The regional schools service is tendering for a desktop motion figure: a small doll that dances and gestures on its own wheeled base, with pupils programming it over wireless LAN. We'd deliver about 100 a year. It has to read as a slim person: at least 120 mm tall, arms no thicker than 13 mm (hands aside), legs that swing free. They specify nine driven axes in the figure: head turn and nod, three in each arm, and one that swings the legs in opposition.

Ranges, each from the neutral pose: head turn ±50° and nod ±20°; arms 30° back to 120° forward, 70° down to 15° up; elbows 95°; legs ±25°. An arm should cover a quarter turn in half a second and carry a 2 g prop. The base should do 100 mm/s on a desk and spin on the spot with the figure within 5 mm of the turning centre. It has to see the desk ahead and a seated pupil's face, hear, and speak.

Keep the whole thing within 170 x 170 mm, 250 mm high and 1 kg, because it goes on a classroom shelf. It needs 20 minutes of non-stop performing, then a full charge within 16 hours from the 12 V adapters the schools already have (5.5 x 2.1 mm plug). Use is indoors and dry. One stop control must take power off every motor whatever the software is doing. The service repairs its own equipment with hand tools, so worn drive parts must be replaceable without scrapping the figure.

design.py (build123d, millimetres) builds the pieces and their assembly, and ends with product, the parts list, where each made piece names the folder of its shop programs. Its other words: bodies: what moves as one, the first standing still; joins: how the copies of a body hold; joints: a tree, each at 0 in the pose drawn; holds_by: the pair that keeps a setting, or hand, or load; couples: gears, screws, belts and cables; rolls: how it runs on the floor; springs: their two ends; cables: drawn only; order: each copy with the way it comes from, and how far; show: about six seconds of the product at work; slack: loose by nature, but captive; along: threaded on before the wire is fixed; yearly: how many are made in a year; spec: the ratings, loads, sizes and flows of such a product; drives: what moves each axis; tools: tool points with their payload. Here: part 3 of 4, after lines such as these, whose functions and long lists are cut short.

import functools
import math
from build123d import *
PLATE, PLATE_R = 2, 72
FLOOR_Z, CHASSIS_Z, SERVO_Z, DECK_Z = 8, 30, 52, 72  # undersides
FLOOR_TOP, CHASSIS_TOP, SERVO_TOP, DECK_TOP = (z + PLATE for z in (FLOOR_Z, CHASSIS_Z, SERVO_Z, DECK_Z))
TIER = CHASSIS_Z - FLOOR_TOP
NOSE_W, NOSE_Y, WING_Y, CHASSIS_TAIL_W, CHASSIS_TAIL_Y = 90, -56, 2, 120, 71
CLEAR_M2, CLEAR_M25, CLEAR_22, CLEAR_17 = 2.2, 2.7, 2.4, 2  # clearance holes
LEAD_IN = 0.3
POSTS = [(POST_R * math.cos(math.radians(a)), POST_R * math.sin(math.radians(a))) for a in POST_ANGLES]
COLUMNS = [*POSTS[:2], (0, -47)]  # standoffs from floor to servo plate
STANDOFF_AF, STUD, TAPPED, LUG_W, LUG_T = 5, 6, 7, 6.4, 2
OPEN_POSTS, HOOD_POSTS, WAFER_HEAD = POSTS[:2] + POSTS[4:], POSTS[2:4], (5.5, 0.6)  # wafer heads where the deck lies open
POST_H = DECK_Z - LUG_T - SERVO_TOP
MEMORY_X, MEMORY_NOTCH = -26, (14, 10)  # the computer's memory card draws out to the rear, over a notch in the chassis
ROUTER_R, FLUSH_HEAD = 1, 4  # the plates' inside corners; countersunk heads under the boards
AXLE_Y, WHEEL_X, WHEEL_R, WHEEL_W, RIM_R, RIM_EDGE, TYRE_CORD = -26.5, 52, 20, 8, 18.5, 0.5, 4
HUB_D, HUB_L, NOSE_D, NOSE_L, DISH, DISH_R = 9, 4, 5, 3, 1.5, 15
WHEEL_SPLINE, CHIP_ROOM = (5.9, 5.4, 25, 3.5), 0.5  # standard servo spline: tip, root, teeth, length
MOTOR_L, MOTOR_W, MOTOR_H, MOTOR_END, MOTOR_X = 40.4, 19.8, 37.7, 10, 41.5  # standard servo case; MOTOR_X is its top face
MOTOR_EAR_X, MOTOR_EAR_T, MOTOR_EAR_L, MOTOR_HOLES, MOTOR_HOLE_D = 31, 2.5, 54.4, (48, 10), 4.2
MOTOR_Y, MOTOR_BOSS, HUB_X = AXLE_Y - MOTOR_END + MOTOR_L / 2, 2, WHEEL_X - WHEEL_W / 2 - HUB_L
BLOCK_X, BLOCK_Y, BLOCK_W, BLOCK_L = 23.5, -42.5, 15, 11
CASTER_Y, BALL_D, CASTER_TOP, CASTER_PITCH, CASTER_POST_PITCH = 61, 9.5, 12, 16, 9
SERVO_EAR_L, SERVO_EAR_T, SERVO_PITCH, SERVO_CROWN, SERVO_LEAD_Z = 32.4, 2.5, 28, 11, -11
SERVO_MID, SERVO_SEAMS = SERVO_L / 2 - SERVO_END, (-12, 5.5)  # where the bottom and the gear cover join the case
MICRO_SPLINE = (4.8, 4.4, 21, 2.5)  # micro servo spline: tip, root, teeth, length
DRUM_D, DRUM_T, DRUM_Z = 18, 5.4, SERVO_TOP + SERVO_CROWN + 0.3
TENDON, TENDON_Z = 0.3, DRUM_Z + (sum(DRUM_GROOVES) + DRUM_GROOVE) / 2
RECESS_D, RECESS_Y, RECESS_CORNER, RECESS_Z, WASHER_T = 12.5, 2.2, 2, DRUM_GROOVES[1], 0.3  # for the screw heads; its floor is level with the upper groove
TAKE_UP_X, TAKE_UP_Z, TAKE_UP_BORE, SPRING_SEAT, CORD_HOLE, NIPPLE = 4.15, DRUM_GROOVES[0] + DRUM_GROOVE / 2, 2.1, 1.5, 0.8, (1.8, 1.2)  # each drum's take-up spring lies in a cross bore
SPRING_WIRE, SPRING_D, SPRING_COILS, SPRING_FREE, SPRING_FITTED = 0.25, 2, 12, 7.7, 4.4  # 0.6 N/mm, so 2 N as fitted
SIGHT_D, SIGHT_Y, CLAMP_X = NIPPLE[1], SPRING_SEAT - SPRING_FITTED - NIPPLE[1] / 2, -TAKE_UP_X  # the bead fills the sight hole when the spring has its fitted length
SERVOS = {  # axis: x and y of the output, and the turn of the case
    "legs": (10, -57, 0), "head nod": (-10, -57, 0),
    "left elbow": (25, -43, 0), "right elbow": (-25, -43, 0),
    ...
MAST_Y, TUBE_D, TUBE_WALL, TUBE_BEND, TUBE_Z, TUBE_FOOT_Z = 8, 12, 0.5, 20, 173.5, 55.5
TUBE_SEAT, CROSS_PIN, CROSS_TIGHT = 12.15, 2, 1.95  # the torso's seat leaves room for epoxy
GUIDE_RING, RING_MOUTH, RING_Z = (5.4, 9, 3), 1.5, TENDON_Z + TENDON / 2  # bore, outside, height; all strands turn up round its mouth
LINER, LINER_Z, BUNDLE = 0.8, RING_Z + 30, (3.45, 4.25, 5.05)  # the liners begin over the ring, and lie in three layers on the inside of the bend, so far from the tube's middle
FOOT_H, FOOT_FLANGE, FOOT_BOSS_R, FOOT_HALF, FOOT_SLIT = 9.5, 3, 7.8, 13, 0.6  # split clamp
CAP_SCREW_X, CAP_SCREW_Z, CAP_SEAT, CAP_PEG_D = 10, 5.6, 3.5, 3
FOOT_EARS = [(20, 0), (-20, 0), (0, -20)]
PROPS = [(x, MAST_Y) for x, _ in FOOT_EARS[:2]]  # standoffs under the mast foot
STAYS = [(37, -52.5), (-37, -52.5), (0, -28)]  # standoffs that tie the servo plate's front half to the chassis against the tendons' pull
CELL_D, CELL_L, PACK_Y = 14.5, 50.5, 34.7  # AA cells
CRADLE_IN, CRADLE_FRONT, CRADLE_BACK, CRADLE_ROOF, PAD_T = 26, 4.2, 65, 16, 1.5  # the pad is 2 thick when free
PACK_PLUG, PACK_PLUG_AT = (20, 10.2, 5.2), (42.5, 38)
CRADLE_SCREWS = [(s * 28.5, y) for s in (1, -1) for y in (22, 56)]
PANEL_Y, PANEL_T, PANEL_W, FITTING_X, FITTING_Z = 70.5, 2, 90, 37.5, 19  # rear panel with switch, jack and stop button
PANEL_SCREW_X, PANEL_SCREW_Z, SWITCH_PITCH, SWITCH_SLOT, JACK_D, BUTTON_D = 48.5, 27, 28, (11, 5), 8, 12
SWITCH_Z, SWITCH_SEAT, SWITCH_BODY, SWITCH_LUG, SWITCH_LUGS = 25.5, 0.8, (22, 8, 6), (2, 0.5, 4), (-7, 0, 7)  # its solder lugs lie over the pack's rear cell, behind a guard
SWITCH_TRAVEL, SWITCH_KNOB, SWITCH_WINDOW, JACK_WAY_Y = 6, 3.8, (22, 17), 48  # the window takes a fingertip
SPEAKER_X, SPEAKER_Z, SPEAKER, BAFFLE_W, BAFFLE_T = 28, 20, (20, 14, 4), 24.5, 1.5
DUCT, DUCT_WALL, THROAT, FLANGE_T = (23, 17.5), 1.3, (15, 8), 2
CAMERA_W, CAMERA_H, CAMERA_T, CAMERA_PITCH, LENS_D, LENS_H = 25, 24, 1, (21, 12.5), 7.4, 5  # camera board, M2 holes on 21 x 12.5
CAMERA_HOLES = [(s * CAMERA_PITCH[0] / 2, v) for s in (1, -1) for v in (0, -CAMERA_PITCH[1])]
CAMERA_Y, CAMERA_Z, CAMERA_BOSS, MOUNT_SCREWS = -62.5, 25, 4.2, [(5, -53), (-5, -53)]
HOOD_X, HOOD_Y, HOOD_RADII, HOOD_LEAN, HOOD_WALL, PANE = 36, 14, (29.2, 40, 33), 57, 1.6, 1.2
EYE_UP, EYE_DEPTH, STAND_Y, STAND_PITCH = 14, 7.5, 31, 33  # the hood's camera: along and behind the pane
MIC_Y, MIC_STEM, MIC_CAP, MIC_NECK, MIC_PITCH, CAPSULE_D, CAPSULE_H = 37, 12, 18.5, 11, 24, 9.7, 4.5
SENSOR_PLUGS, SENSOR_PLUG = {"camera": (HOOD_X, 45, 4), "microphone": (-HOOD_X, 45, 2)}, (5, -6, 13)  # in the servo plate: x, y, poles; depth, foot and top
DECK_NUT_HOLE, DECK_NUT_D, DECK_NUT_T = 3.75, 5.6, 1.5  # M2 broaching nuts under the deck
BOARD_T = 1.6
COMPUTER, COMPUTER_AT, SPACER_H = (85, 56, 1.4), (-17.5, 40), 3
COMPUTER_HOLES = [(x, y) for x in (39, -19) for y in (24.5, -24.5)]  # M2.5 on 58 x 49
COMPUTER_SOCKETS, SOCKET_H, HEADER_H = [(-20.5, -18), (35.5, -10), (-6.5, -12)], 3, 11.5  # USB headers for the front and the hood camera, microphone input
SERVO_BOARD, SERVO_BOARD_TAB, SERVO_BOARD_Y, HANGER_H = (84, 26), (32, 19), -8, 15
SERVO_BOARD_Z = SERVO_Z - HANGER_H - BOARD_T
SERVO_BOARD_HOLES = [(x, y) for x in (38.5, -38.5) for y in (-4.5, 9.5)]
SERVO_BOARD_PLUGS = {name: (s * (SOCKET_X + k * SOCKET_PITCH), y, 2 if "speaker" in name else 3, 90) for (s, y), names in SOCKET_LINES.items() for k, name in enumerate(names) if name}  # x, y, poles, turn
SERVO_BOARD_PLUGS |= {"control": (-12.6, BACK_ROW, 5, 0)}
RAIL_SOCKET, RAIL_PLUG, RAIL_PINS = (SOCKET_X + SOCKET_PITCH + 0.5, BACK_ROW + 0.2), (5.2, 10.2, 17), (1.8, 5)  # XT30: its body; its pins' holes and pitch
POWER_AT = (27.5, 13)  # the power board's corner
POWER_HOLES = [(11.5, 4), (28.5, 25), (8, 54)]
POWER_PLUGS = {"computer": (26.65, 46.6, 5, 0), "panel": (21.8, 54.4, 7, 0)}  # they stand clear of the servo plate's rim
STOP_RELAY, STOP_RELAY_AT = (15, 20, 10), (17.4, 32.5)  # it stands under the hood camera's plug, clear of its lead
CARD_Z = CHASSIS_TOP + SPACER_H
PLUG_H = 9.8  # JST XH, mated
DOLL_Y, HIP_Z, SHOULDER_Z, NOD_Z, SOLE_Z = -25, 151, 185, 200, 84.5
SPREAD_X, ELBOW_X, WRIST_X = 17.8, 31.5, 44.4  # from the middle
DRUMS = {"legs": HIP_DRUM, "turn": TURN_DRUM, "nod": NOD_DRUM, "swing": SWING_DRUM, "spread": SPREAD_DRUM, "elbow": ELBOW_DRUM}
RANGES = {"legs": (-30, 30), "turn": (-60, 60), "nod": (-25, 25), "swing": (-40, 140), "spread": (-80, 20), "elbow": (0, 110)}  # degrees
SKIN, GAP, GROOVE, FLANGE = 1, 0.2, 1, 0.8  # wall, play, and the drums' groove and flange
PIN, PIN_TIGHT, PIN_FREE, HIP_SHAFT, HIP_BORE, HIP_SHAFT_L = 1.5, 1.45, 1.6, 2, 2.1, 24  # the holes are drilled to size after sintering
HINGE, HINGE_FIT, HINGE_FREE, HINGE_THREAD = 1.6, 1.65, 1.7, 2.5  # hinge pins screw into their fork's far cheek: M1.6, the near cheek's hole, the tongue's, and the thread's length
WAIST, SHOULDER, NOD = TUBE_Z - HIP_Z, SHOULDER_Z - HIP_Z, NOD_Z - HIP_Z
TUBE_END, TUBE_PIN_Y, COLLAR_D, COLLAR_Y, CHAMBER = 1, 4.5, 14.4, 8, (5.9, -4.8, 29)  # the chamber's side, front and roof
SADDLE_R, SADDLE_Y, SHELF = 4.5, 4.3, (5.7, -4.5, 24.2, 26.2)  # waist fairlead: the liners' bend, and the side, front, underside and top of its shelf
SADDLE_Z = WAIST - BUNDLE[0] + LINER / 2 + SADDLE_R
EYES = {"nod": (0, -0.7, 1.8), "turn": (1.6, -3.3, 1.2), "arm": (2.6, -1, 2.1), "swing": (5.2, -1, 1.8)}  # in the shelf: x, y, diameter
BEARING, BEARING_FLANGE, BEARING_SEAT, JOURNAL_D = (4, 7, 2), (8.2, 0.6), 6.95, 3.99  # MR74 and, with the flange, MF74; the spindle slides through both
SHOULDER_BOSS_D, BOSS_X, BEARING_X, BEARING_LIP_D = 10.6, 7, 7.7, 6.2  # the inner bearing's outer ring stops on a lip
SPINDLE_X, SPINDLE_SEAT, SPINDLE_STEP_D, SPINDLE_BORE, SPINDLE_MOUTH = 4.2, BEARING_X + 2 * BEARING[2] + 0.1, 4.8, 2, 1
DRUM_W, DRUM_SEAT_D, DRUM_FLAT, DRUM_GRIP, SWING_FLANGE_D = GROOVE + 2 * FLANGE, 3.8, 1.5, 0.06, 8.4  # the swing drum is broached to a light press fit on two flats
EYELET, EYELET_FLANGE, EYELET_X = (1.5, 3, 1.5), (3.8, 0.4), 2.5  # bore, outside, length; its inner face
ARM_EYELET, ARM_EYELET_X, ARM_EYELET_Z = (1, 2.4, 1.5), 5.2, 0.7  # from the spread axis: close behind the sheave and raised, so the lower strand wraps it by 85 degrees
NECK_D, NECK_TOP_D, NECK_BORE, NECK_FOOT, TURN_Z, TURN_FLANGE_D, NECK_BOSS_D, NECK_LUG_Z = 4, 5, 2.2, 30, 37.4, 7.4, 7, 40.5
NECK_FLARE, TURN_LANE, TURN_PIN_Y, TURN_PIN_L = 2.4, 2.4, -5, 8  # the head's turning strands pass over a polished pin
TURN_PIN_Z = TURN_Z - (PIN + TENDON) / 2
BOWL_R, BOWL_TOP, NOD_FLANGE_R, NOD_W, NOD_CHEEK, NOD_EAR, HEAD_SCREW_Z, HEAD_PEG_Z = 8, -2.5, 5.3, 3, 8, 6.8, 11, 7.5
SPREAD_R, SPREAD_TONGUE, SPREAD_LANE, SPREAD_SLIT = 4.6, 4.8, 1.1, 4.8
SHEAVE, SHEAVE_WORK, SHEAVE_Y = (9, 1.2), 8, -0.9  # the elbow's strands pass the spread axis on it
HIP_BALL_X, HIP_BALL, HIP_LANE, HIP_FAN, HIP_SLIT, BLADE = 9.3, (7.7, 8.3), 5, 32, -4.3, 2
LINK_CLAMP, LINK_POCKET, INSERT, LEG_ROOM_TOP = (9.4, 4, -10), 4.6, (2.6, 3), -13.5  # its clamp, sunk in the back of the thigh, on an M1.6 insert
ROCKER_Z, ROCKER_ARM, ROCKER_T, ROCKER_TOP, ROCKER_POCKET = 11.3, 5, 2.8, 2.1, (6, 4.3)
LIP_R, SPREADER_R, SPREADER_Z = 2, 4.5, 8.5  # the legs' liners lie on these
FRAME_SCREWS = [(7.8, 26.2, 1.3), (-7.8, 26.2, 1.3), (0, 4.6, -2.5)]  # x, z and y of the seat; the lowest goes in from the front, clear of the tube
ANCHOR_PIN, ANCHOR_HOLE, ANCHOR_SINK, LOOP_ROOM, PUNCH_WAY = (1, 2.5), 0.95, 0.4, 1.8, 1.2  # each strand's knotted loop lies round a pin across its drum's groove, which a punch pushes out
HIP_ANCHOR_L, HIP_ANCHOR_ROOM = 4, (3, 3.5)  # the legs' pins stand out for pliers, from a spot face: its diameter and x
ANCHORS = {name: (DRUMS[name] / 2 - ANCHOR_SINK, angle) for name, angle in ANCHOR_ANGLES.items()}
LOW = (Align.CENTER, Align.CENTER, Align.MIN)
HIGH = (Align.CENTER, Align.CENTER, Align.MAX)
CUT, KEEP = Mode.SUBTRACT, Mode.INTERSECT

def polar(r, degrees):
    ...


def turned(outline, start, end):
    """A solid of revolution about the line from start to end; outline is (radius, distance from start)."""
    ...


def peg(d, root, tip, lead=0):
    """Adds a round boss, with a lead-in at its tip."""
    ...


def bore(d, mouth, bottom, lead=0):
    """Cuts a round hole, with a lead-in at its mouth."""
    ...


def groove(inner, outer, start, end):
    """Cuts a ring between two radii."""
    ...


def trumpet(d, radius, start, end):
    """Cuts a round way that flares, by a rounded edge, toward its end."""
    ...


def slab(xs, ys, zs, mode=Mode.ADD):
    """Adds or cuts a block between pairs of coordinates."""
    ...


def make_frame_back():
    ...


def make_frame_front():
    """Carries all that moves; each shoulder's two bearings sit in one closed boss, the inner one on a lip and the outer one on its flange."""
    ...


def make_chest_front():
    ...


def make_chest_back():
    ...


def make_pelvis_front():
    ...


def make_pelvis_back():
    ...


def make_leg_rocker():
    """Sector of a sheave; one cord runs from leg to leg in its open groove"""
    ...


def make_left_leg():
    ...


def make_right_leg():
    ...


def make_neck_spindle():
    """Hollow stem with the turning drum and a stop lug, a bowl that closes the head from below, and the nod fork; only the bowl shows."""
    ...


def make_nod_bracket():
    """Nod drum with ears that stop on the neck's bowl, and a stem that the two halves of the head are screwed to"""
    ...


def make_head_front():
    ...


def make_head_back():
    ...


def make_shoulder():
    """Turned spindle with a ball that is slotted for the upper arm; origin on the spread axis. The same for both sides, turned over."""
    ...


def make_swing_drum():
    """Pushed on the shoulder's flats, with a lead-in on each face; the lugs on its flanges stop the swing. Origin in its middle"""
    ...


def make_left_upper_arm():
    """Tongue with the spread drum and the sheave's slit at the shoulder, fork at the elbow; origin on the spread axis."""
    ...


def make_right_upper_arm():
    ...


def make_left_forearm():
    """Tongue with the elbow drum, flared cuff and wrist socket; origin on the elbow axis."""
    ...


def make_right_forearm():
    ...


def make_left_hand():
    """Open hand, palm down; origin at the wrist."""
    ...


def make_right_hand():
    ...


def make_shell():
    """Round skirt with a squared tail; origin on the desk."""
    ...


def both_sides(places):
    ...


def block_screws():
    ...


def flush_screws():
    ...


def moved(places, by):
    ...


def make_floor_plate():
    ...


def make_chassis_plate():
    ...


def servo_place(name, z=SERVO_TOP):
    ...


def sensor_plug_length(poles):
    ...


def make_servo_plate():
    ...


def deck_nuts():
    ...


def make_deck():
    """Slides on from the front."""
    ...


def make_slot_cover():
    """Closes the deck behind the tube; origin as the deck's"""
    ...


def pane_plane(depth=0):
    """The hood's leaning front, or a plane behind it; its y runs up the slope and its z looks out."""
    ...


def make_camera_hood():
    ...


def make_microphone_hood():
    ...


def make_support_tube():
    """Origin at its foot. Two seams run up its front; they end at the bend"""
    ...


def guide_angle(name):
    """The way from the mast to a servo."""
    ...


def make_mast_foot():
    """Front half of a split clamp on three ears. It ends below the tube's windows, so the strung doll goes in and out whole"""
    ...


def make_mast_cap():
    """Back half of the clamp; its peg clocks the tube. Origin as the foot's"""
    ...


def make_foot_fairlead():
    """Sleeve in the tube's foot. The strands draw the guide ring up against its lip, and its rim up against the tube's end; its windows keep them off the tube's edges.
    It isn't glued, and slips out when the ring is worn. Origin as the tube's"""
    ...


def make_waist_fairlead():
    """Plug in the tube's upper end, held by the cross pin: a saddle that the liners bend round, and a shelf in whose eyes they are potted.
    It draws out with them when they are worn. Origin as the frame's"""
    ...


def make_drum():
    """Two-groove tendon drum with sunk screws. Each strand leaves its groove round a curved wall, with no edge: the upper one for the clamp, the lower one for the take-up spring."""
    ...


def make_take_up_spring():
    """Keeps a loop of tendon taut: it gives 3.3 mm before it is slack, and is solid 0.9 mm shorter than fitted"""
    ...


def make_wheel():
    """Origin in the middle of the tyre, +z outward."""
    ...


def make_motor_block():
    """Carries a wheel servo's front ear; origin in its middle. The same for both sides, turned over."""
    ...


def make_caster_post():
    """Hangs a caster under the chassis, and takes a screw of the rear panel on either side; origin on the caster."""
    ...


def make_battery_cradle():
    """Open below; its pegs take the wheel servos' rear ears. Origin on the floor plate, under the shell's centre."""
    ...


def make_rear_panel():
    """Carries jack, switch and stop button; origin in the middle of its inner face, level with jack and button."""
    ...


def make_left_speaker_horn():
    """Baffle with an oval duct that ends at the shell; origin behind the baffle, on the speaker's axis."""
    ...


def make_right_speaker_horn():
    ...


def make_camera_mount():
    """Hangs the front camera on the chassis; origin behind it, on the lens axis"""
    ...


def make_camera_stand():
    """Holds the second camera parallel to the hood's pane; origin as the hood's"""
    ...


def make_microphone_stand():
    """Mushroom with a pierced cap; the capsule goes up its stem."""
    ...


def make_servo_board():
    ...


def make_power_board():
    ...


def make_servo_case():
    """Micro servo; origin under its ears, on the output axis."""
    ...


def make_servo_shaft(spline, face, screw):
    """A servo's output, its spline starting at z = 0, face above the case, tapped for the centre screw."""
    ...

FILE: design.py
def make_wheel_servo():
    """Standard-size servo; origin on its top face, +z along the output, the case toward +y."""
    mid, ear = MOTOR_L / 2 - MOTOR_END, MOTOR_EAR_X - MOTOR_X
    with BuildPart() as case:
        slab((-MOTOR_W / 2, MOTOR_W / 2), (-MOTOR_END, MOTOR_L - MOTOR_END), (-MOTOR_H, 0))
        fillet(case.edges().filter_by(Axis.Z), 1)
        with BuildSketch(Plane.XY.offset(ear)):
            with Locations((0, mid)):
                RectangleRounded(MOTOR_W - 1, MOTOR_EAR_L, 1.5)
                with GridLocations(MOTOR_HOLES[1], MOTOR_HOLES[0], 2, 2):
                    Circle(MOTOR_HOLE_D / 2, mode=CUT)
        extrude(amount=MOTOR_EAR_T)
        peg(12.5, (0, 0, 0), (0, 0, MOTOR_BOSS), 0.5)
        bore(WHEEL_SPLINE[0] + 0.1, (0, 0, MOTOR_BOSS), (0, 0, MOTOR_BOSS - 6))
        bore(WHEEL_SPLINE[0] + 3, (0, 0, MOTOR_BOSS - 4), (0, 0, MOTOR_BOSS - 6))
    return case.part


def make_tyre():
    with BuildPart() as tyre:
        Torus(WHEEL_R - TYRE_CORD / 2, TYRE_CORD / 2)
    return tyre.part


def make_caster_cage():
    """Origin in the middle of the ball."""
    top, r = CASTER_TOP - BALL_D / 2, BALL_D / 2
    with BuildPart() as cage:
        Sphere(r + 1.4)
        Cylinder(r + 1.2, top - 1, align=LOW)
        slab((-9, 9), (-9, 9), (-2.6, top - 2), KEEP)
        slab((-2.3, 2.3), (-9, 9), (-3, top - 2), CUT)
        for y in (-1.7, 1.7):
            slab((-9, 9), (y - 0.4, y + 0.4), (-3, 3), CUT)
        with BuildSketch(Plane.XY.offset(top - 2)):
            Circle(r + 1.4)
            SlotCenterToCenter(CASTER_PITCH, 5.5, rotation=90)
            with GridLocations(0, CASTER_PITCH, 1, 2):
                Circle(CLEAR_22 / 2, mode=CUT)
        extrude(amount=2)
        peg(4.6, (0, 0, top - 2), (0, 0, r - 0.5))
        Sphere(r + 0.05, mode=CUT)
    return cage.part


def make_caster_ball():
    with BuildPart() as ball:
        Sphere(BALL_D / 2)
    return ball.part


def make_battery():
    """Four AA cells in a sleeve; origin in the middle of its underside."""
    with BuildPart() as pack:
        with BuildSketch(Plane.YZ):
            with Locations((0, CELL_D / 2)):
                Rectangle(3 * CELL_D, CELL_D * 0.6)
                with GridLocations(CELL_D - 0.02, 0, 4, 1):
                    Circle(CELL_D / 2)
        extrude(amount=CELL_L / 2, both=True)
    return pack.part


def make_battery_plug():
    """Both halves of the pack's keyed plug, mated."""
    with BuildPart() as plug:
        Box(*PACK_PLUG, align=LOW)
        chamfer(plug.edges().filter_by(Axis.X).group_by(Axis.Y)[0], 1.5)
    return plug.part


def make_battery_pad():
    with BuildPart() as pad:
        Box(44, 26, PAD_T, align=LOW)
    return pad.part


def make_camera():
    """Origin behind the board on the lens axis, +z to the lens."""
    with BuildPart() as camera:
        with BuildSketch():
            with Locations((0, -CAMERA_PITCH[1] - 2)):
                RectangleRounded(CAMERA_W, CAMERA_H, 1, align=(Align.CENTER, Align.MIN))
            with Locations(*CAMERA_HOLES):
                Circle(CLEAR_17 / 2, mode=CUT)
        extrude(amount=CAMERA_T)
        slab((-4.3, 4.3), (-5, 4), (CAMERA_T, CAMERA_T + 3))
        peg(LENS_D, (0, 0, CAMERA_T), (0, 0, CAMERA_T + LENS_H), 0.4)
        slab((-3, 3), (-CAMERA_PITCH[1] / 2 - 2, -CAMERA_PITCH[1] / 2 + 2), (-2, 0))
    return camera.part


def make_speaker():
    with BuildPart() as speaker:
        with BuildSketch():
            SlotOverall(*SPEAKER[:2])
        extrude(amount=2.5)
        peg(10, (0, 0, 2.5), (0, 0, SPEAKER[2]), LEAD_IN)
        with BuildSketch():
            SlotOverall(SPEAKER[0] - 4, SPEAKER[1] - 4)
        extrude(amount=0.8, mode=CUT)
    return speaker.part


def make_microphone():
    with BuildPart() as capsule:
        peg(CAPSULE_D, (0, 0, 0), (0, 0, CAPSULE_H), LEAD_IN)
    return capsule.part

def make_computer():
    """Card-size computer; origin under the middle of the board. Its sockets toward -x are spare; memory card and console are reached from the rear."""
    top, end, rear, memory = COMPUTER[2], -COMPUTER[0] / 2 - 2, COMPUTER[1] / 2, MEMORY_X - COMPUTER_AT[0]
    with BuildPart() as computer:
        with BuildSketch():
            RectangleRounded(*COMPUTER[:2], 3)
            with Locations(*COMPUTER_HOLES):
                Circle(CLEAR_M25 / 2, mode=CUT)
        extrude(amount=top)
        slab((end, end + 21), (11, 27), (top, top + 13.5))  # network socket
        slab((end, end + 14), (13, 25), (top + 2.5, top + 11), CUT)
        slab((end, end + 17), (-3, 10.2), (top, top + 16))  # two USB sockets
        for z in (1.5, 9):
            slab((end, end + 9), (-2.4, 9.6), (top + z, top + z + 5), CUT)
        slab((-4, 8), (-6, 6), (top, top + 1.2))  # processor, memory
        slab((-20, -11), (-8, 1), (top, top + 1))
        slab((-15, 35), (-27, -22), (top, top + HEADER_H))  # pin header with a ribbon-cable socket
        slab((3, 18), (18, 28), (top, top + 6))  # video and audio sockets
        slab((-14, -8), (16, 28), (top, top + 6))
        slab((27.5, 35), (rear - 5, rear + 1), (top, top + 3))  # micro-USB socket for console and keyboard
        slab((27.9, 34.6), (rear - 3, rear + 1), (top + 0.5, top + 2.5), CUT)
        slab((memory - 7, memory + 7), (rear - 14, rear), (-1.4, 0))  # push-push slot with its microSD card
        slab((memory - 5.5, memory + 5.5), (rear, rear + 2.5), (-1.1, -0.3))
        with Locations(*((x, y, top) for x, y in COMPUTER_SOCKETS)):
            Box(6, 4, SOCKET_H, align=LOW)
    return computer.part


def make_main_switch():
    """Slide switch with three solder lugs; origin on its mounting face, +z outward."""
    with BuildPart() as switch:
        with BuildSketch():
            RectangleRounded(SWITCH_PITCH + 5, SWITCH_BODY[1], 1)
            with GridLocations(SWITCH_PITCH, 0, 2, 1):
                Circle(1, mode=CUT)
        extrude(amount=-1.5)
        Box(*SWITCH_BODY, align=HIGH)
        with Locations(*((x, 0, -SWITCH_BODY[2]) for x in SWITCH_LUGS)):
            Box(*SWITCH_LUG, align=HIGH)
        Box(4 + SWITCH_TRAVEL, 4.1, 2, align=HIGH, mode=CUT)
    return switch.part


def make_switch_slider():
    with BuildPart() as slider:
        slab((SWITCH_TRAVEL / 2 - 2, SWITCH_TRAVEL / 2 + 2), (-2, 2), (-1.95, SWITCH_KNOB))
        chamfer(slider.faces().sort_by(Axis.Z)[-1].edges(), 0.4)
    return slider.part


def make_stop_button():
    """Latching button, 12 mm panel type; origin on the panel's outer face."""
    with BuildPart() as button:
        peg(BUTTON_D + 3, (0, 0, 0), (0, 0, 1.2), 0.4)
        peg(BUTTON_D - 2, (0, 0, 0), (0, 0, 2.2), 0.4)
        peg(BUTTON_D, (0, 0, 0), (0, 0, -8))
        peg(BUTTON_D - 2, (0, 0, -8), (0, 0, -14), 0.5)
    return button.part


def make_jack():
    with BuildPart() as jack:
        peg(10, (0, 0, 0), (0, 0, 2))
        peg(JACK_D, (0, 0, 0), (0, 0, -8))
        peg(6.5, (0, 0, -8), (0, 0, -13))
        groove(1.05, 2.8, (0, 0, 2), (0, 0, -7))
    return jack.part


def make_plug(poles):
    """JST XH socket with its keyed plug; origin under the middle of the pin row."""
    length = 2.5 * poles + 2.4
    with BuildPart() as plug:
        slab((-length / 2, length / 2), (-3.4, 2.35), (0, 7))
        slab((-length / 2 + 0.8, length / 2 - 0.8), (-2.4, 1.7), (7, PLUG_H))
        for s in (1, -1):
            slab((s * (length / 2 - 2.6), s * (length / 2 - 1.8)), (1.7, 2.35), (7, PLUG_H - 1))
    return plug.part


def make_rail_plug():
    """Upright XT30 board socket with its keyed plug; origin under its middle."""
    with BuildPart() as plug:
        Box(*RAIL_PLUG, align=LOW)
        chamfer(plug.edges().filter_by(Axis.Z).group_by(Axis.Y)[0], 1.5)
    return plug.part


def make_stop_relay():
    """Origin in the middle of its underside."""
    with BuildPart() as relay:
        Box(*STOP_RELAY, align=LOW)
        chamfer(relay.edges().filter_by(Axis.Z), 0.5)
    return relay.part


def make_sensor_plug(poles):
    """Socket that latches in the servo plate, with its keyed plug; origin on the plate."""
    length, (deep, foot, top) = sensor_plug_length(poles), SENSOR_PLUG
    with BuildPart() as plug:
        with BuildSketch(Plane.XY.offset(foot)):
            RectangleRounded(length, deep, ROUTER_R)
        extrude(amount=top - foot)
        slab((-length / 2 - 1, length / 2 + 1), (-deep / 2 - 1, deep / 2 + 1), (0, 1))
        with BuildSketch(Plane.XZ):
            Polygon((-length / 2 - 0.5, -PLATE), (-length / 2, foot + 1), (length / 2, foot + 1), (length / 2 + 0.5, -PLATE), align=None)
        extrude(amount=1, both=True)
    return plug.part


def ball_track(play):
    """Outline, as (radius, height), of the face on which a bearing's rings meet; the balls are not drawn."""
    land, track, wide = BEARING[0] / 2 + 0.45 + play, (BEARING[0] + BEARING[1]) / 4 + 0.3 + play, BEARING[2]
    return [(land, wide), (land, wide - 0.5 + play), (track, wide - 0.5 + play), (track, 0.5 - play), (land, 0.5 - play), (land, 0)]


def make_inner_ring():
    with BuildPart() as ring:
        add(turned([*ball_track(0), (BEARING[0] / 2, 0), (BEARING[0] / 2, BEARING[2])], (0, 0, 0), (0, 0, 1)))
    return ring.part


def make_outer_ring(flanged):
    with BuildPart() as ring:
        (_, d, wide), (flange, thick) = BEARING, BEARING_FLANGE
        top = [(d / 2, wide - thick), (flange / 2, wide - thick), (flange / 2, wide)] if flanged else [(d / 2, wide)]
        add(turned([*ball_track(0.01), (d / 2 - 0.1, 0), (d / 2, 0.1), *top], (0, 0, 0), (0, 0, 1)))
    return ring.part


def make_eyelet(flanged):
    """Polished ceramic guide with rounded mouths."""
    way, d, length = EYELET if flanged else ARM_EYELET
    with BuildPart() as eyelet:
        peg(d, (0, 0, 0), (0, 0, length), 0.1)
        if flanged:
            peg(EYELET_FLANGE[0], (0, 0, 0), (0, 0, EYELET_FLANGE[1]))
        trumpet(way, 1 if flanged else 0.6, (0, 0, length), (0, 0, 0))
        trumpet(way, 0.4 if flanged else 0.6, (0, 0, 0), (0, 0, length))
    return eyelet.part


def make_guide_ring():
    """Polished ceramic, rounded on every edge; origin under its middle."""
    way, d, high = GUIDE_RING
    with BuildPart() as ring:
        with BuildSketch(Plane.XZ) as outline:
            with Locations((way / 2, 0)):
                Rectangle((d - way) / 2, high, align=(Align.MIN, Align.MIN))
            corners = outline.vertices().sort_by_distance((0, 0, 0))
            fillet(corners[1:], GAP)
            fillet(outline.vertices().sort_by_distance((0, 0, 0))[0], RING_MOUTH)
        revolve(axis=Axis.Z)
    return ring.part


def make_sheave():
    """Origin in its middle."""
    (d, wide), floor = SHEAVE, (SHEAVE_WORK - TENDON) / 2
    with BuildPart() as sheave:
        add(turned([(HINGE_FREE / 2, 0), (d / 2, 0), (d / 2, 0.15), (floor, wide / 2 - TENDON / 2), (floor, wide / 2 + TENDON / 2), (d / 2, wide - 0.15), (d / 2, wide), (HINGE_FREE / 2, wide)],
                   (0, 0, -wide / 2), (0, 0, 0)))
    return sheave.part


def make_tendon_nipple():
    """Bead between a take-up spring and its strand's knot."""
    with BuildPart() as bead:
        Cylinder(NIPPLE[0] / 2, NIPPLE[1], align=LOW)
        Hole(TENDON / 2 + 0.05)
    return bead.part


# ================================================================ standard parts
PAN_HEADS = {1.6: (3.2, 1.3), 1.7: (3.2, 1.4), 2: (4, 1.6), 2.2: (4.2, 1.8), 2.5: (5, 2.1), 2.9: (5.5, 2.4)}


@functools.cache
def make_screw(d, length):
    """ISO 7045 pan head; 1.7, 2.2 and 2.9 are thread-forming, with a point."""
    (head, high), forming = PAN_HEADS[d], d in (1.7, 2.2, 2.9)
    tip, taper = (d * 0.09, d * 0.8) if forming else (d * 0.38, d * 0.12)
    with BuildPart() as screw:
        with BuildSketch(Plane.XZ):
            with BuildLine():
                Polyline((head * 0.32, high), (0, high), (0, -length), (tip, -length), (d / 2, taper - length), (d / 2, 0), (head / 2, 0), (head / 2, high * 0.45))
                TangentArc((head / 2, high * 0.45), (head * 0.32, high), tangent=(-0.15, 1))
            make_face()
        revolve(axis=Axis.Z)
        with BuildSketch(Plane.XY.offset(high)):
            Rectangle(head * 0.55, head * 0.13)
            Rectangle(head * 0.13, head * 0.55)
        extrude(amount=-high * 0.55, mode=CUT)
    return screw.part


def make_wafer_screw(length):
    """M2.5 with a thin flat head."""
    with BuildPart() as screw:
        peg(2.5, (0, 0, 0), (0, 0, -length), LEAD_IN)
        peg(WAFER_HEAD[0], (0, 0, 0), (0, 0, WAFER_HEAD[1]), GAP)
        with Locations((0, 0, WAFER_HEAD[1])):
            for turn in (0, 90):
                Box(2, 0.5, 1.1, rotation=(0, 0, turn), align=HIGH, mode=CUT)
    return screw.part


def make_flush_screw(length):
    """Countersunk, thread-forming 2.2; origin on top of its head."""
    with BuildPart() as screw:
        add(turned([(0, 0), (FLUSH_HEAD / 2, 0), (1.1, FLUSH_HEAD / 2 - 1.1), (1.1, length - 1.8), (0.2, length), (0, length)], (0, 0, 0), (0, 0, -1)))
        for turn in (0, 90):
            Box(1.9, 0.5, 0.8, rotation=(0, 0, turn), align=HIGH, mode=CUT)
    return screw.part


def make_deck_nut():
    """Origin on the sheet's underside; the knurled shank stands in the hole."""
    with BuildPart() as nut:
        peg(DECK_NUT_D, (0, 0, 0), (0, 0, -DECK_NUT_T), GAP)
        peg(DECK_NUT_HOLE + 0.05, (0, 0, 0), (0, 0, DECK_NUT_T), GAP)
        Hole(1)
    return nut.part


@functools.cache
def make_nut(d, flats, high, insert=0):
    with BuildPart() as nut:
        with BuildSketch():
            RegularPolygon(flats / 2, 6, major_radius=False)
            Circle(d / 2, mode=CUT)
        extrude(amount=high)
        if insert:
            peg(flats - GAP, (0, 0, high), (0, 0, high + insert), LEAD_IN)
            Hole(d / 2)
    return nut.part


@functools.cache
def make_standoff(length, stud=False):
    """Hexagon standoff M2.5, standing on z = 0: tapped at both ends, or with a stud below."""
    with BuildPart() as standoff:
        with BuildSketch():
            RegularPolygon(STANDOFF_AF / 2, 6, major_radius=False, rotation=30)
        extrude(amount=length)
        bore(2.5, (0, 0, length), (0, 0, length - TAPPED))
        if stud:
            peg(2.5, (0, 0, 0), (0, 0, -STUD), LEAD_IN)
        else:
            bore(2.5, (0, 0, 0), (0, 0, TAPPED))
    return standoff.part


def make_washer():
    with BuildPart() as washer:
        Cylinder(2, WASHER_T, align=LOW)
        Hole(0.85)
    return washer.part


def make_insert():
    """Heat-set, M1.6; origin on its top face."""
    with BuildPart() as insert:
        Cylinder(INSERT[0] / 2, INSERT[1], align=HIGH)
        Hole(0.8)
    return insert.part


@functools.cache
def make_hinge_pin(length):
    """Slotted headless screw with a plain shank, ISO 2342; origin on its slotted end."""
    with BuildPart() as pin:
        peg(HINGE, (0, 0, 0), (0, 0, -length), GAP)
        Box(2 * HINGE, 0.3, 0.7, align=HIGH, mode=CUT)
    return pin.part


@functools.cache
def make_pin(d, length):
    with BuildPart() as pin:
        Cylinder(d / 2, length, align=LOW)
        chamfer(pin.edges().filter_by(GeomType.CIRCLE), d / 10)
    return pin.part


# ================================================================ places
def facing(at, way):
    """A place whose z points along way: for a screw, the side that its head is on."""
    return Plane(at, z_dir=way).location


def on_top(places, z):
    return [Pos(x, y, z) for x, y in places]


def from_below(places, z):
    return [Pos(x, y, z) * Rot(180, 0, 0) for x, y in places]


def drum_place(name):
    """A servo's output, clocked so that the drum's channels face away from the mast."""
    return Location((*SERVOS[name][:2], DRUM_Z), guide_angle(name) - 90)


SIDES = {"left": 1, "right": -1}
TORSO, NECK = Pos(0, DOLL_Y, HIP_Z), Pos(0, DOLL_Y, NOD_Z)
HOOD = Pos(HOOD_X, HOOD_Y, DECK_TOP)
CAMERAS = [Pos(0, CAMERA_Y, CAMERA_Z) * Rot(90, 0, 0), HOOD * pane_plane(EYE_DEPTH).location * Pos(0, EYE_UP) * Rot(0, 0, 180)]
EARS = [servo_place(name) * Pos(0, SERVO_MID + s * SERVO_PITCH / 2) for name in SERVOS for s in (1, -1)]
CARD_SCREWS = moved(COMPUTER_HOLES, COMPUTER_AT) + moved(POWER_HOLES, POWER_AT)
HANGERS, FOOT_SCREWS = moved(SERVO_BOARD_HOLES, (0, SERVO_BOARD_Y)), moved(FOOT_EARS, (0, MAST_Y))
PLUGS = {("servo", name): (x, y + SERVO_BOARD_Y, SERVO_BOARD_Z + BOARD_T, poles, turn) for name, (x, y, poles, turn) in SERVO_BOARD_PLUGS.items()}
PLUGS |= {("power", name): (x + POWER_AT[0], y + POWER_AT[1], CARD_Z + BOARD_T, poles, turn) for name, (x, y, poles, turn) in POWER_PLUGS.items()}
RAIL_AT = (RAIL_SOCKET[0], RAIL_SOCKET[1] + SERVO_BOARD_Y, SERVO_BOARD_Z + BOARD_T)


def on_axle(x, s):
    return Pos(s * x, AXLE_Y, WHEEL_R) * Rot(0, 90 * s, 0)


def on_arm(x, s):
    return Pos(s * x, DOLL_Y, SHOULDER_Z)


def on_panel(x, depth, z=FITTING_Z):
    return Pos(x, PANEL_Y + depth, z) * Rot(-90, 0, 0)


def outward(x, s, y=0, z=0):
    """On the shoulder's axis, z pointing away from the chest."""
    return facing((s * x, DOLL_Y + y, SHOULDER_Z + z), (s, 0, 0))


def on_thigh(s, lift=0):
    """On the seat of a link cord's clamp."""
    x, y, z = LINK_CLAMP
    return TORSO * facing((s * x, y + lift, z), (0, 1, 0))


def in_take_up(name, along):
    return drum_place(name) * facing((TAKE_UP_X, SPRING_SEAT - along, TAKE_UP_Z), (0, -1, 0))


def drum_plane(kind, s=1):
    """The middle of a joint drum's groove, on the doll's left (s = 1) or right."""
    at = {"legs": (HIP_LANE, 0, 0), "turn": (0, 0, TURN_Z), "nod": (0, 0, NOD), "swing": (SPINDLE_X + DRUM_W / 2, 0, SHOULDER),
          "spread": (SPREAD_X, SPREAD_LANE, SHOULDER), "elbow": (ELBOW_X, 0, SHOULDER)}[kind]
    ways = {"turn": ((1, 0, 0), (0, 0, 1)), "spread": ((s, 0, 0), (0, -s, 0)), "elbow": ((s, 0, 0), (0, 0, s))}.get(kind, ((0, 1, 0), (1, 0, 0)))
    return Plane((s * at[0], DOLL_Y + at[1], HIP_Z + at[2]), *ways)


ANCHOR_PINS = [("neck", "turn", 1), ("head", "nod", 1)]  # body, drum and side
ANCHOR_PINS += [(f"{side} {limb}", kind, s) for side, s in SIDES.items() for limb, kind in (("shoulder", "swing"), ("upper arm", "spread"), ("forearm", "elbow"))]


def plugs(poles):
    plug = make_plug(poles)
    return [Location((x, y, z), turn) * plug for x, y, z, n, turn in PLUGS.values() if n == poles]


if __name__ == "__main__":
    servo_case, drum, spacer, camera, speaker = make_servo_case(), make_drum(), make_nut(2.5, 5, SPACER_H), make_camera(), make_speaker()
    servo_shaft, wheel_shaft = make_servo_shaft(MICRO_SPLINE, DRUM_Z - SERVO_TOP - SERVO_CROWN, 2), make_servo_shaft(WHEEL_SPLINE, HUB_X - MOTOR_X - MOTOR_BOSS, 2.5)
    wheel, tyre, wheel_servo, motor_block = make_wheel(), make_tyre(), make_wheel_servo(), make_motor_block()
    caster_post, caster_cage, caster_ball, shoulder = make_caster_post(), make_caster_cage(), make_caster_ball(), make_shoulder()
    nut_m2, nut_m25, washer, deck_nut, deck_screw = make_nut(2, 4, 1.6), make_nut(2.5, 5, 2), make_washer(), make_deck_nut(), make_wafer_screw(8)
    flush_screw, spring, nipple, swing_drum, sheave, insert = make_flush_screw(8), make_take_up_spring(), make_tendon_nipple(), make_swing_drum(), make_sheave(), make_insert()
    inner_ring, plain_ring, flanged_ring, frame_eyelet, arm_eyelet = make_inner_ring(), make_outer_ring(False), make_outer_ring(True), make_eyelet(True), make_eyelet(False)
    assembly = Compound(children=[
        Pos(0, 0, CHASSIS_Z) * make_chassis_plate(),  # Chassis plate-1
        Pos(0, 0, FLOOR_Z) * make_floor_plate(),  # Floor plate-1
        Pos(0, 0, SERVO_Z) * make_servo_plate(),  # Servo plate-1
        Pos(0, 0, DECK_Z) * make_deck(),  # Deck-1
        Pos(0, 0, DECK_TOP) * make_slot_cover(),  # Slot cover-1
        Pos() * make_shell(),  # Shell-1
        HOOD * make_camera_hood(),  # Camera hood-1
        Pos(-HOOD_X, HOOD_Y, DECK_TOP) * make_microphone_hood(),  # Microphone hood-1
        *[at * make_standoff(TIER) for at in on_top(COLUMNS, FLOOR_TOP)],  # Lower standoff
        *[at * make_standoff(TIER, True) for at in on_top(COLUMNS, CHASSIS_TOP)],  # Middle standoff
        *[at * Rot(0, 0, 30) * make_standoff(TIER) for at in on_top(PROPS + STAYS, CHASSIS_TOP)],  # Lower standoff
        *[at * make_standoff(POST_H, True) for at in on_top(POSTS, SERVO_TOP)],  # Upper standoff
        *[at * nut_m25 for at in from_below(POSTS[2:], SERVO_Z)],  # Standoff nut
        *[at * make_screw(2.5, 6) for at in from_below(COLUMNS, FLOOR_Z) + from_below(PROPS + STAYS, CHASSIS_Z) + on_top(COLUMNS[2:] + STAYS, SERVO_TOP)],  # Standoff screw
        *[at * deck_screw for at in on_top(OPEN_POSTS, DECK_TOP)],  # Deck screw
        *[at * make_screw(2.5, 10) for at in on_top(HOOD_POSTS, DECK_TOP + LUG_T)],  # Hood screw
        *[at * deck_nut for at in on_top(deck_nuts(), DECK_Z)],  # Deck nut
        # running gear
        *[Pos(s * BLOCK_X, BLOCK_Y, WHEEL_R) * motor_block for s in (1, -1)],  # Motor block
        *[at * make_screw(2.2, 9.5) for at in on_top(block_screws(), CHASSIS_TOP + FLANGE_T)],  # Block screw
        *[on_axle(MOTOR_X, s) * wheel_servo for s in (1, -1)],  # Wheel servo
        *[on_axle(HUB_X, s) * wheel_shaft for s in (1, -1)],  # Wheel servo shaft
        *[on_axle(MOTOR_EAR_X + MOTOR_EAR_T, s) * Pos(k * MOTOR_HOLES[1] / 2, MOTOR_Y - AXLE_Y - MOTOR_HOLES[0] / 2) * make_screw(2.9, 9.5) for s in (1, -1) for k in (1, -1)],  # Motor screw
        *[on_axle(WHEEL_X, s) * wheel for s in (1, -1)],  # Wheel
        *[on_axle(WHEEL_X, s) * tyre for s in (1, -1)],  # Tyre
        *[on_axle(WHEEL_X + WHEEL_W / 2 + NOSE_L, s) * make_screw(2.5, 16) for s in (1, -1)],  # Wheel screw
        *[Pos(s * WHEEL_X, CASTER_Y, CASTER_TOP) * caster_post for s in (1, -1)],  # Caster post
        *[Pos(s * WHEEL_X, CASTER_Y, BALL_D / 2) * caster_cage for s in (1, -1)],  # Caster cage
        *[Pos(s * WHEEL_X, CASTER_Y, BALL_D / 2) * caster_ball for s in (1, -1)],  # Caster ball
        *[at * make_screw(2.2, 8) for at in from_below(both_sides([(WHEEL_X, CASTER_Y + s * CASTER_PITCH / 2) for s in (1, -1)]), CASTER_TOP - 2)],  # Caster screw
        *[at * flush_screw for at in on_top(flush_screws(), CHASSIS_TOP)],  # Flush screw
        *[at * make_screw(2.2, 8) for at in from_below(CRADLE_SCREWS, FLOOR_Z)],  # Chassis screw
        # supply
        Pos(0, 0, FLOOR_TOP) * make_battery_cradle(),  # Battery cradle-1
        Pos(0, PACK_Y, FLOOR_TOP) * make_battery(),  # Battery-1
        Pos(0, PACK_Y - 4, FLOOR_TOP + CELL_D) * make_battery_pad(),  # Battery pad-1
        Pos(*PACK_PLUG_AT, FLOOR_TOP) * make_battery_plug(),  # Battery plug-1
        Pos(0, PANEL_Y, FITTING_Z) * make_rear_panel(),  # Rear panel-1
        *[on_panel(s * PANEL_SCREW_X, PANEL_T, PANEL_SCREW_Z) * make_screw(2.2, 8) for s in (1, -1)],  # Panel screw
        on_panel(0, SWITCH_SEAT, SWITCH_Z) * make_main_switch(),  # Main switch-1
        on_panel(0, SWITCH_SEAT, SWITCH_Z) * make_switch_slider(),  # Main switch slider-1
        *[on_panel(s * SWITCH_PITCH / 2, PANEL_T, SWITCH_Z) * make_screw(2, 4) for s in (1, -1)],  # Switch screw
        on_panel(FITTING_X, PANEL_T) * make_stop_button(),  # Stop button-1
        on_panel(FITTING_X, -2) * Rot(0, 0, 30) * make_nut(BUTTON_D, 14, 2),  # Button nut-1
        on_panel(-FITTING_X, PANEL_T) * make_jack(),  # Charging jack-1
        on_panel(-FITTING_X, -4) * Rot(0, 0, 30) * make_nut(JACK_D, 13, 4),  # Jack nut-1
        # boards
        Pos(*COMPUTER_AT, CARD_Z) * make_computer(),  # Computer-1
        Pos(*POWER_AT, CARD_Z) * make_power_board(),  # Power board-1
        Pos(*moved([STOP_RELAY_AT], POWER_AT)[0], CARD_Z + BOARD_T) * make_stop_relay(),  # Stop relay-1
        *[at * spacer for at in on_top(CARD_SCREWS, CHASSIS_TOP)],  # Spacer
        *[at * make_screw(2.5, 10) for at in from_below(CARD_SCREWS, CHASSIS_Z)],  # Card screw
        *[at * nut_m25 for at in on_top(CARD_SCREWS[:4], CARD_Z + COMPUTER[2]) + on_top(CARD_SCREWS[4:], CARD_Z + BOARD_T)],  # Card nut
        Pos(0, SERVO_BOARD_Y, SERVO_BOARD_Z) * make_servo_board(),  # Servo board-1
        *[at * make_standoff(HANGER_H) for at in on_top(HANGERS, SERVO_Z - HANGER_H)],  # Board standoff
        *[at * make_screw(2.5, 6) for at in on_top(HANGERS, SERVO_TOP) + from_below(HANGERS, SERVO_BOARD_Z)],  # Board screw
        *plugs(2),  # Two-pole plug
        *plugs(3),  # Three-pole plug
        *plugs(5),  # Five-pole plug
        *plugs(7),  # Seven-pole plug
        Pos(*RAIL_AT) * make_rail_plug(),  # Rail plug-1
        Pos(*SENSOR_PLUGS["camera"][:2], SERVO_TOP) * make_sensor_plug(SENSOR_PLUGS["camera"][2]),  # Camera plug-1
        Pos(*SENSOR_PLUGS["microphone"][:2], SERVO_TOP) * make_sensor_plug(SENSOR_PLUGS["microphone"][2]),  # Microphone plug-1
        # speakers, cameras and microphone
        Pos(SPEAKER_X, NOSE_Y, SPEAKER_Z) * make_left_speaker_horn(),  # Left speaker horn-1
        Pos(-SPEAKER_X, NOSE_Y, SPEAKER_Z) * make_right_speaker_horn(),  # Right speaker horn-1
        *[Pos(s * SPEAKER_X, NOSE_Y, SPEAKER_Z) * Rot(-90, 0, 0) * speaker for s in (1, -1)],  # Speaker
        Pos(0, NOSE_Y, CAMERA_Z) * make_camera_mount(),  # Camera mount-1
        *[at * make_screw(2, 6) for at in on_top(MOUNT_SCREWS, CHASSIS_TOP + FLANGE_T)],  # Mount screw
        *[at * nut_m2 for at in from_below(MOUNT_SCREWS, CHASSIS_Z)],  # Mount nut
        HOOD * make_camera_stand(),  # Camera stand-1
        *[at * camera for at in CAMERAS],  # Camera
        *[at * Pos(x, y, CAMERA_T) * make_screw(1.7, 5) for at in CAMERAS for x, y in CAMERA_HOLES],  # Camera screw
        Pos(-HOOD_X, MIC_Y, DECK_TOP) * make_microphone_stand(),  # Microphone stand-1
        Pos(-HOOD_X, MIC_Y, DECK_TOP + MIC_NECK) * make_microphone(),  # Microphone-1
        *[at * make_screw(2, 6) for at in on_top(deck_nuts(), DECK_TOP + FLANGE_T)],  # Stand screw
        # servos, drums and mast
        *[servo_place(name) * servo_case for name in SERVOS],  # Servo
        *[drum_place(name) * servo_shaft for name in SERVOS],  # Servo shaft
        *[drum_place(name) * drum for name in SERVOS],  # Drum
        *[drum_place(name) * Pos(0, 0, RECESS_Z) * make_screw(2, 6) for name in SERVOS],  # Drum screw
        *[drum_place(name) * Pos(CLAMP_X, 0, RECESS_Z) * washer for name in SERVOS],  # Clamp washer
        *[drum_place(name) * Pos(CLAMP_X, 0, RECESS_Z + WASHER_T) * make_screw(1.6, 4) for name in SERVOS],  # Clamp screw
        *[in_take_up(name, 0) * spring for name in SERVOS],  # Take-up spring
        *[in_take_up(name, SPRING_FITTED) * nipple for name in SERVOS],  # Tendon nipple
        *[at * Pos(0, 0, SERVO_EAR_T) * make_screw(2, 8) for at in EARS],  # Servo screw
        *[at * Pos(0, 0, -PLATE) * Rot(180, 0, 0) * make_nut(2, 4, 1.6, 0.6) for at in EARS],  # Servo nut
        Pos(0, MAST_Y, SERVO_TOP) * make_mast_foot(),  # Mast foot-1
        *[at * make_screw(2.5, 10) for at in on_top(FOOT_SCREWS, SERVO_TOP + FOOT_FLANGE)],  # Foot screw
        *[at * make_nut(2.5, 5, 2, 0.75) for at in from_below(FOOT_SCREWS[2:], SERVO_Z)],  # Foot nut
        Pos(0, MAST_Y, TUBE_FOOT_Z) * make_support_tube(),  # Support tube-1
        Pos(0, MAST_Y, TUBE_FOOT_Z) * make_foot_fairlead(),  # Foot fairlead-1
        Pos(0, MAST_Y, RING_Z) * make_guide_ring(),  # Guide ring-1
        TORSO * make_waist_fairlead(),  # Waist fairlead-1
        Pos(0, MAST_Y, SERVO_TOP) * make_mast_cap(),  # Mast cap-1
        *[facing((s * CAP_SCREW_X, MAST_Y + CAP_SEAT, SERVO_TOP + CAP_SCREW_Z), (0, 1, 0)) * make_screw(2.9, 9.5) for s in (1, -1)],  # Cap screw
        # doll
        TORSO * make_frame_back(),  # Frame back-1
        TORSO * make_frame_front(),  # Frame front-1
        TORSO * facing((-7, TUBE_PIN_Y, WAIST), (1, 0, 0)) * make_pin(CROSS_PIN, 14),  # Waist pin-1
        *[TORSO * facing((x, seat, z), (0, seat, 0)) * make_screw(1.7, 8) for x, z, seat in FRAME_SCREWS],  # Frame screw
        TORSO * make_chest_front(),  # Chest front-1
        TORSO * make_chest_back(),  # Chest back-1
        TORSO * make_pelvis_front(),  # Pelvis front-1
        TORSO * make_pelvis_back(),  # Pelvis back-1
        TORSO * facing((-HIP_SHAFT_L / 2, 0, 0), (1, 0, 0)) * make_pin(HIP_SHAFT, HIP_SHAFT_L),  # Hip shaft-1
        TORSO * make_left_leg(),  # Left leg-1
        TORSO * make_right_leg(),  # Right leg-1
        *[on_thigh(s) * insert for s in (1, -1)],  # Thigh insert
        *[on_thigh(s) * washer for s in (1, -1)],  # Clamp washer
        *[on_thigh(s, WASHER_T) * make_screw(1.6, 4) for s in (1, -1)],  # Clamp screw

        *[TORSO * facing((s * (HIP_LANE + ANCHOR_PIN[1] / 2), *polar(*ANCHORS["legs"])), (-s, 0, 0)) * make_pin(ANCHOR_PIN[0], HIP_ANCHOR_L) for s in (1, -1)],  # Hip anchor pin
        TORSO * Pos(0, GAP, ROCKER_Z) * make_leg_rocker(),  # Leg rocker-1
        TORSO * facing((0, -3.5, ROCKER_Z), (0, 1, 0)) * make_pin(PIN, 8),  # Rocker pin-1
        TORSO * facing((-TURN_PIN_L / 2, TURN_PIN_Y, TURN_PIN_Z), (1, 0, 0)) * make_pin(PIN, TURN_PIN_L),  # Guide pin-1
        NECK * make_neck_spindle(),  # Neck spindle-1
        NECK * facing((NOD_CHEEK / 2, 0, 0), (1, 0, 0)) * make_hinge_pin(NOD_CHEEK),  # Nod pin-1
        NECK * make_nod_bracket(),  # Nod bracket-1
        NECK * make_head_front(),  # Head front-1
        NECK * make_head_back(),  # Head back-1
        NECK * facing((0, 4, HEAD_SCREW_Z), (0, 1, 0)) * make_screw(1.7, 12),  # Head screw-1
        *[on_arm(SPREAD_X, s) * Rot(0, 90 - 90 * s, 0) * shoulder for s in (1, -1)],  # Shoulder
        *[outward(BEARING_X, s) * plain_ring for s in (1, -1)],  # Shoulder bearing
        *[outward(BEARING_X, s) * inner_ring for s in (1, -1)],  # Shoulder bearing race
        *[outward(SPINDLE_SEAT - BEARING[2], s) * flanged_ring for s in (1, -1)],  # Flanged bearing
        *[outward(SPINDLE_SEAT - BEARING[2], s) * inner_ring for s in (1, -1)],  # Flanged bearing race
        *[on_arm(SPINDLE_X + DRUM_W / 2, s) * swing_drum for s in (1, -1)],  # Swing drum
        *[outward(EYELET_X, s) * frame_eyelet for s in (1, -1)],  # Frame eyelet
        *[outward(SPREAD_X + ARM_EYELET_X, s, SHEAVE_Y, ARM_EYELET_Z) * arm_eyelet for s in (1, -1)],  # Arm eyelet
        *[on_arm(SPREAD_X, s) * facing((0, SHEAVE_Y, 0), (0, 1, 0)) * sheave for s in (1, -1)],  # Sheave
        *[on_arm(SPREAD_X, s) * facing((0, 5, 0), (0, 1, 0)) * make_hinge_pin(10) for s in (1, -1)],  # Spread pin
        on_arm(SPREAD_X, 1) * make_left_upper_arm(),  # Left upper arm-1
        on_arm(SPREAD_X, -1) * make_right_upper_arm(),  # Right upper arm-1
        *[on_arm(ELBOW_X, s) * Pos(0, 0, 3.9) * make_hinge_pin(8) for s in (1, -1)],  # Elbow pin
        on_arm(ELBOW_X, 1) * make_left_forearm(),  # Left forearm-1
        on_arm(ELBOW_X, -1) * make_right_forearm(),  # Right forearm-1
        on_arm(WRIST_X, 1) * make_left_hand(),  # Left hand-1
        on_arm(WRIST_X, -1) * make_right_hand(),  # Right hand-1
        *[drum_plane(kind, s).location * Pos(*polar(*ANCHORS[kind]), -ANCHOR_PIN[1] / 2) * make_pin(*ANCHOR_PIN) for _, kind, s in ANCHOR_PINS],  # Anchor pin
    ])


# ================================================================ tendons and leads
LEAD, FINE_LEAD, PACK_WIRE = 1, 0.6, 1.8  # wires of 26, 30 and 18 AWG
BRAID = "grey plastic"  # tendons of 0.3 mm pre-stretched UHMWPE braid, 200 N to break; the springs hold them at 2 N, a stalled servo pulls 26 N
PAIR, SERVO_WIRES, USB_WIRES = ("red", "black"), ("brown", "red", "orange"), ("red", "white", "green", "black")
LOOP_Z, UNDER_Z = SERVO_Z - 1.2, 36.4  # leads run under the servo plate, and under the servos
LANES, RING_FAN = {"legs": 0.4, "nod": 0.4, "elbow": 1.2, "spread": 2, "swing": 2.8, "turn": 0.4}, 5  # x of a pair's liners in the bundle; half the degrees by which its strands part on the guide ring


def node(body, at, way):
    return [body, [round(v, 2) for v in Vector(at)], [round(v, 3) for v in Vector(way).normalized()]]


def laid(corners, radius):
    """Points along straight runs between corners (body, place), each corner rounded."""
    places = [Vector(at) for _, at in corners]
    through = [node(corners[0][0], places[0], places[1] - places[0])]
    for k in range(1, len(places) - 1):
        before, after = places[k] - places[k - 1], places[k + 1] - places[k]
        cut = min(radius * math.tan(math.radians(before.get_angle(after)) / 2), before.length * (0.98 if k == 1 else 0.5), after.length * (0.98 if k == len(places) - 2 else 0.5))
        for at, way in ((places[k] - before.normalized() * cut, before), (places[k] + after.normalized() * cut, after)):
            if (at - Vector(through[-1][1])).length > 0.15 and (at - places[-1]).length > 0.15:
                through.append(node(corners[k][0], at, way))
    return through + [node(corners[-1][0], places[-1], places[-1] - places[-2])]


def wound(corners, body, plane, d, sense, end, unwinds, radius=4 * TENDON):
    """A tendon along corners, then onto a drum at its tangent and round it to the angle of its end; the joint's range unwinds some degrees of it."""
    start = plane.to_local_coords(Vector(corners[-1][1]))
    first = math.degrees(math.atan2(start.Y, start.X) + sense * math.acos(d / 2 / math.hypot(start.X, start.Y)))
    wrap = (sense * (end - first)) % 360
    assert wrap > unwinds, f"{body}: the tendon would leave its drum"
    fast = min(unwinds + 6, wrap)  # from here on it never leaves the groove
    steps = math.ceil((wrap - fast) / 45)
    angles = [first + sense * a for a in (0, fast, *(fast + (wrap - fast) * (k + 1) / steps for k in range(steps)))]
    places = [plane.from_local_coords((*polar(d / 2, a), 0)) for a in angles]
    ways = [plane.from_local_coords((*polar(1, a + 90 * sense), 0)) - plane.origin for a in angles]
    return laid([*corners, (corners[-1][0], places[0])], radius) + [node(body, at, way) for at, way in zip(places[1:], ways[1:])]


def in_doll(body, x, y, z):
    return body, (x, DOLL_Y + y, HIP_Z + z)


def backward(through):
    return [[body, at, [-v for v in way]] for body, at, way in reversed(through)]


def ring_way(name, strand):
    """Level under the guide ring, straight from the servo's side, round its mouth and up through its bore."""
    (c, s), bend = polar(1, guide_angle(name) - strand * RING_FAN), RING_MOUTH + TENDON / 2
    way = []
    for (along, across), more in ((polar(1, 0), 0), (polar(1, 45), 0), (polar(1, 90), 0), (polar(1, 90), GUIDE_RING[2] - RING_MOUTH)):
        r = GUIDE_RING[0] / 2 + RING_MOUTH - bend * across
        way.append(node("base", (r * c, MAST_Y + r * s, TENDON_Z + bend * (1 - along) + more), (-c * along, -s * along, across)))
    return way


def liner_way(name, strand):
    """From its free end over the guide ring, up the tube on the inside of the bend, to its end in the torso."""
    axis, s = name.split()[-1], math.copysign(1, SERVOS[name][0])
    hand, layer = {"legs": (strand, 2), "nod": (strand, 0), "turn": (-strand, 1), "swing": (s, int(strand < 0))}.get(axis, (s, int(strand > 0)))
    x, offset = hand * LANES[axis], BUNDLE[layer]
    ring, laced = Vector(ring_way(name, strand)[-1][1]), Vector(x, MAST_Y - offset, TUBE_Z - 2 * TUBE_BEND)
    start = ring + (laced - ring) * ((LINER_Z - ring.Z) / (laced.Z - ring.Z))
    way = laid([("base", at) for at in (start, laced, (x, MAST_Y - offset, TUBE_Z - offset), (x, DOLL_Y + SADDLE_Y, TUBE_Z - offset))], TUBE_BEND - offset)
    if axis == "legs":
        corners = [(x, SADDLE_Y, WAIST - offset), (x, -LIP_R - LINER / 2, WAIST - offset), (hand * HIP_LANE, -2.8, SPREADER_Z + 1.3), (hand * HIP_LANE, -3.2, SPREADER_Z - 1.5)]
        return way + laid([in_doll("base", *at) for at in corners], 3 * LINER)[1:]
    eye_x, eye_y, _ = EYES[axis if axis in EYES else "arm"]
    eye_x = hand * (eye_x + {"nod": 0.4, "elbow": -0.4, "spread": 0.4}.get(axis, 0))
    eye_y = eye_y if axis == "turn" else SADDLE_Y - SADDLE_R - LINER * (layer + 0.5)
    reach, rise, (c, _) = SADDLE_Y - eye_y, SADDLE_Z - WAIST + offset, polar(1, 45)
    way += [node(*in_doll("base", *at), heading) for at, heading in (
        (((x + eye_x) / 2, SADDLE_Y - reach * c, SADDLE_Z - rise * c), (eye_x - x, -reach * c, rise * c)), ((eye_x, eye_y, SADDLE_Z), (0, 0, 1)), ((eye_x, eye_y, SHELF[3] + GAP), (0, 0, 1)))]
    if axis == "nod":  # on through the neck's bore
        corners = [in_doll("base", 0.1 * hand, -0.45 * strand, NECK_FOOT), in_doll("neck", 0, -0.7 * strand, NOD - 6), in_doll("neck", 0, -1.3 * strand, NOD - 5.1)]
        way += laid(corners, 3.6 * LINER)
    return way


def drawn_in(axis, strand):
    """Degrees of the joint's range in which the servo draws this strand off the joint's drum."""
    return max(strand * q for q in RANGES[axis])


def doll_way(name, strand, start):
    """From the end of the liner to the anchor pin in the joint's drum."""
    side, axis, s = name.split()[0], name.split()[-1], math.copysign(1, SERVOS[name][0])
    corners = [start]

    def onto(body, sense, hand=s, **more):
        return wound(corners, body, drum_plane(axis, hand), DRUMS[axis], sense, ANCHORS[axis][1], drawn_in(axis, strand), **more)

    if axis == "legs":
        return onto("left leg" if strand > 0 else "right leg", 1, strand)
    if axis == "nod":
        return onto("head", -strand)
    if axis == "turn":
        corners += [in_doll("base", -strand * TURN_LANE, TURN_PIN_Y - 1.15, TURN_Z)]
        return onto("neck", -strand, radius=(PIN + TENDON) / 2)
    if axis == "swing":
        return onto(f"{side} shoulder", strand)
    hand = 1 if axis == "spread" else -1
    y = hand * TENDON * (1 + strand / 2)  # the four strands lie side by side in the frame's eyelet
    z = SHOULDER - math.sqrt(((EYELET[0] - TENDON) / 2) ** 2 - y ** 2)
    corners += [in_doll("base", s * (EYELET_X - TENDON / 2), y, z), in_doll("base", s * (EYELET_X + EYELET[2]), y, z),
                in_doll(f"{side} shoulder", s * (SPREAD_X - SPREAD_R - 0.8), 0.6 * hand, SHOULDER + 0.6 * strand)]
    if axis == "spread":
        return onto(f"{side} upper arm", -strand)
    over = []
    for body, angle in ((f"{side} shoulder", 127), (f"{side} upper arm", 49 + 7 * strand)):  # where it meets and leaves the sheave
        (u, w), (du, dw) = polar(SHEAVE_WORK / 2, strand * angle), polar(1, strand * (angle - 90))
        over += [(in_doll(body, s * (SPREAD_X + u), SHEAVE_Y, SHOULDER + w), (s * du, 0, dw))]
    way = laid([*corners, over[0][0]], 4 * TENDON)[:-1] + [node(*place, heading) for place, heading in over]
    corners = [over[1][0], *(in_doll(f"{side} upper arm", s * (SPREAD_X + ARM_EYELET_X + u), SHEAVE_Y - v * strand, SHOULDER + ARM_EYELET_Z + w * strand)
                             for u, v, w in ((0.4, 0.1, 0.3), (1.1, 0.3, 0.1)))]
    return way + onto(f"{side} forearm", strand)[1:]
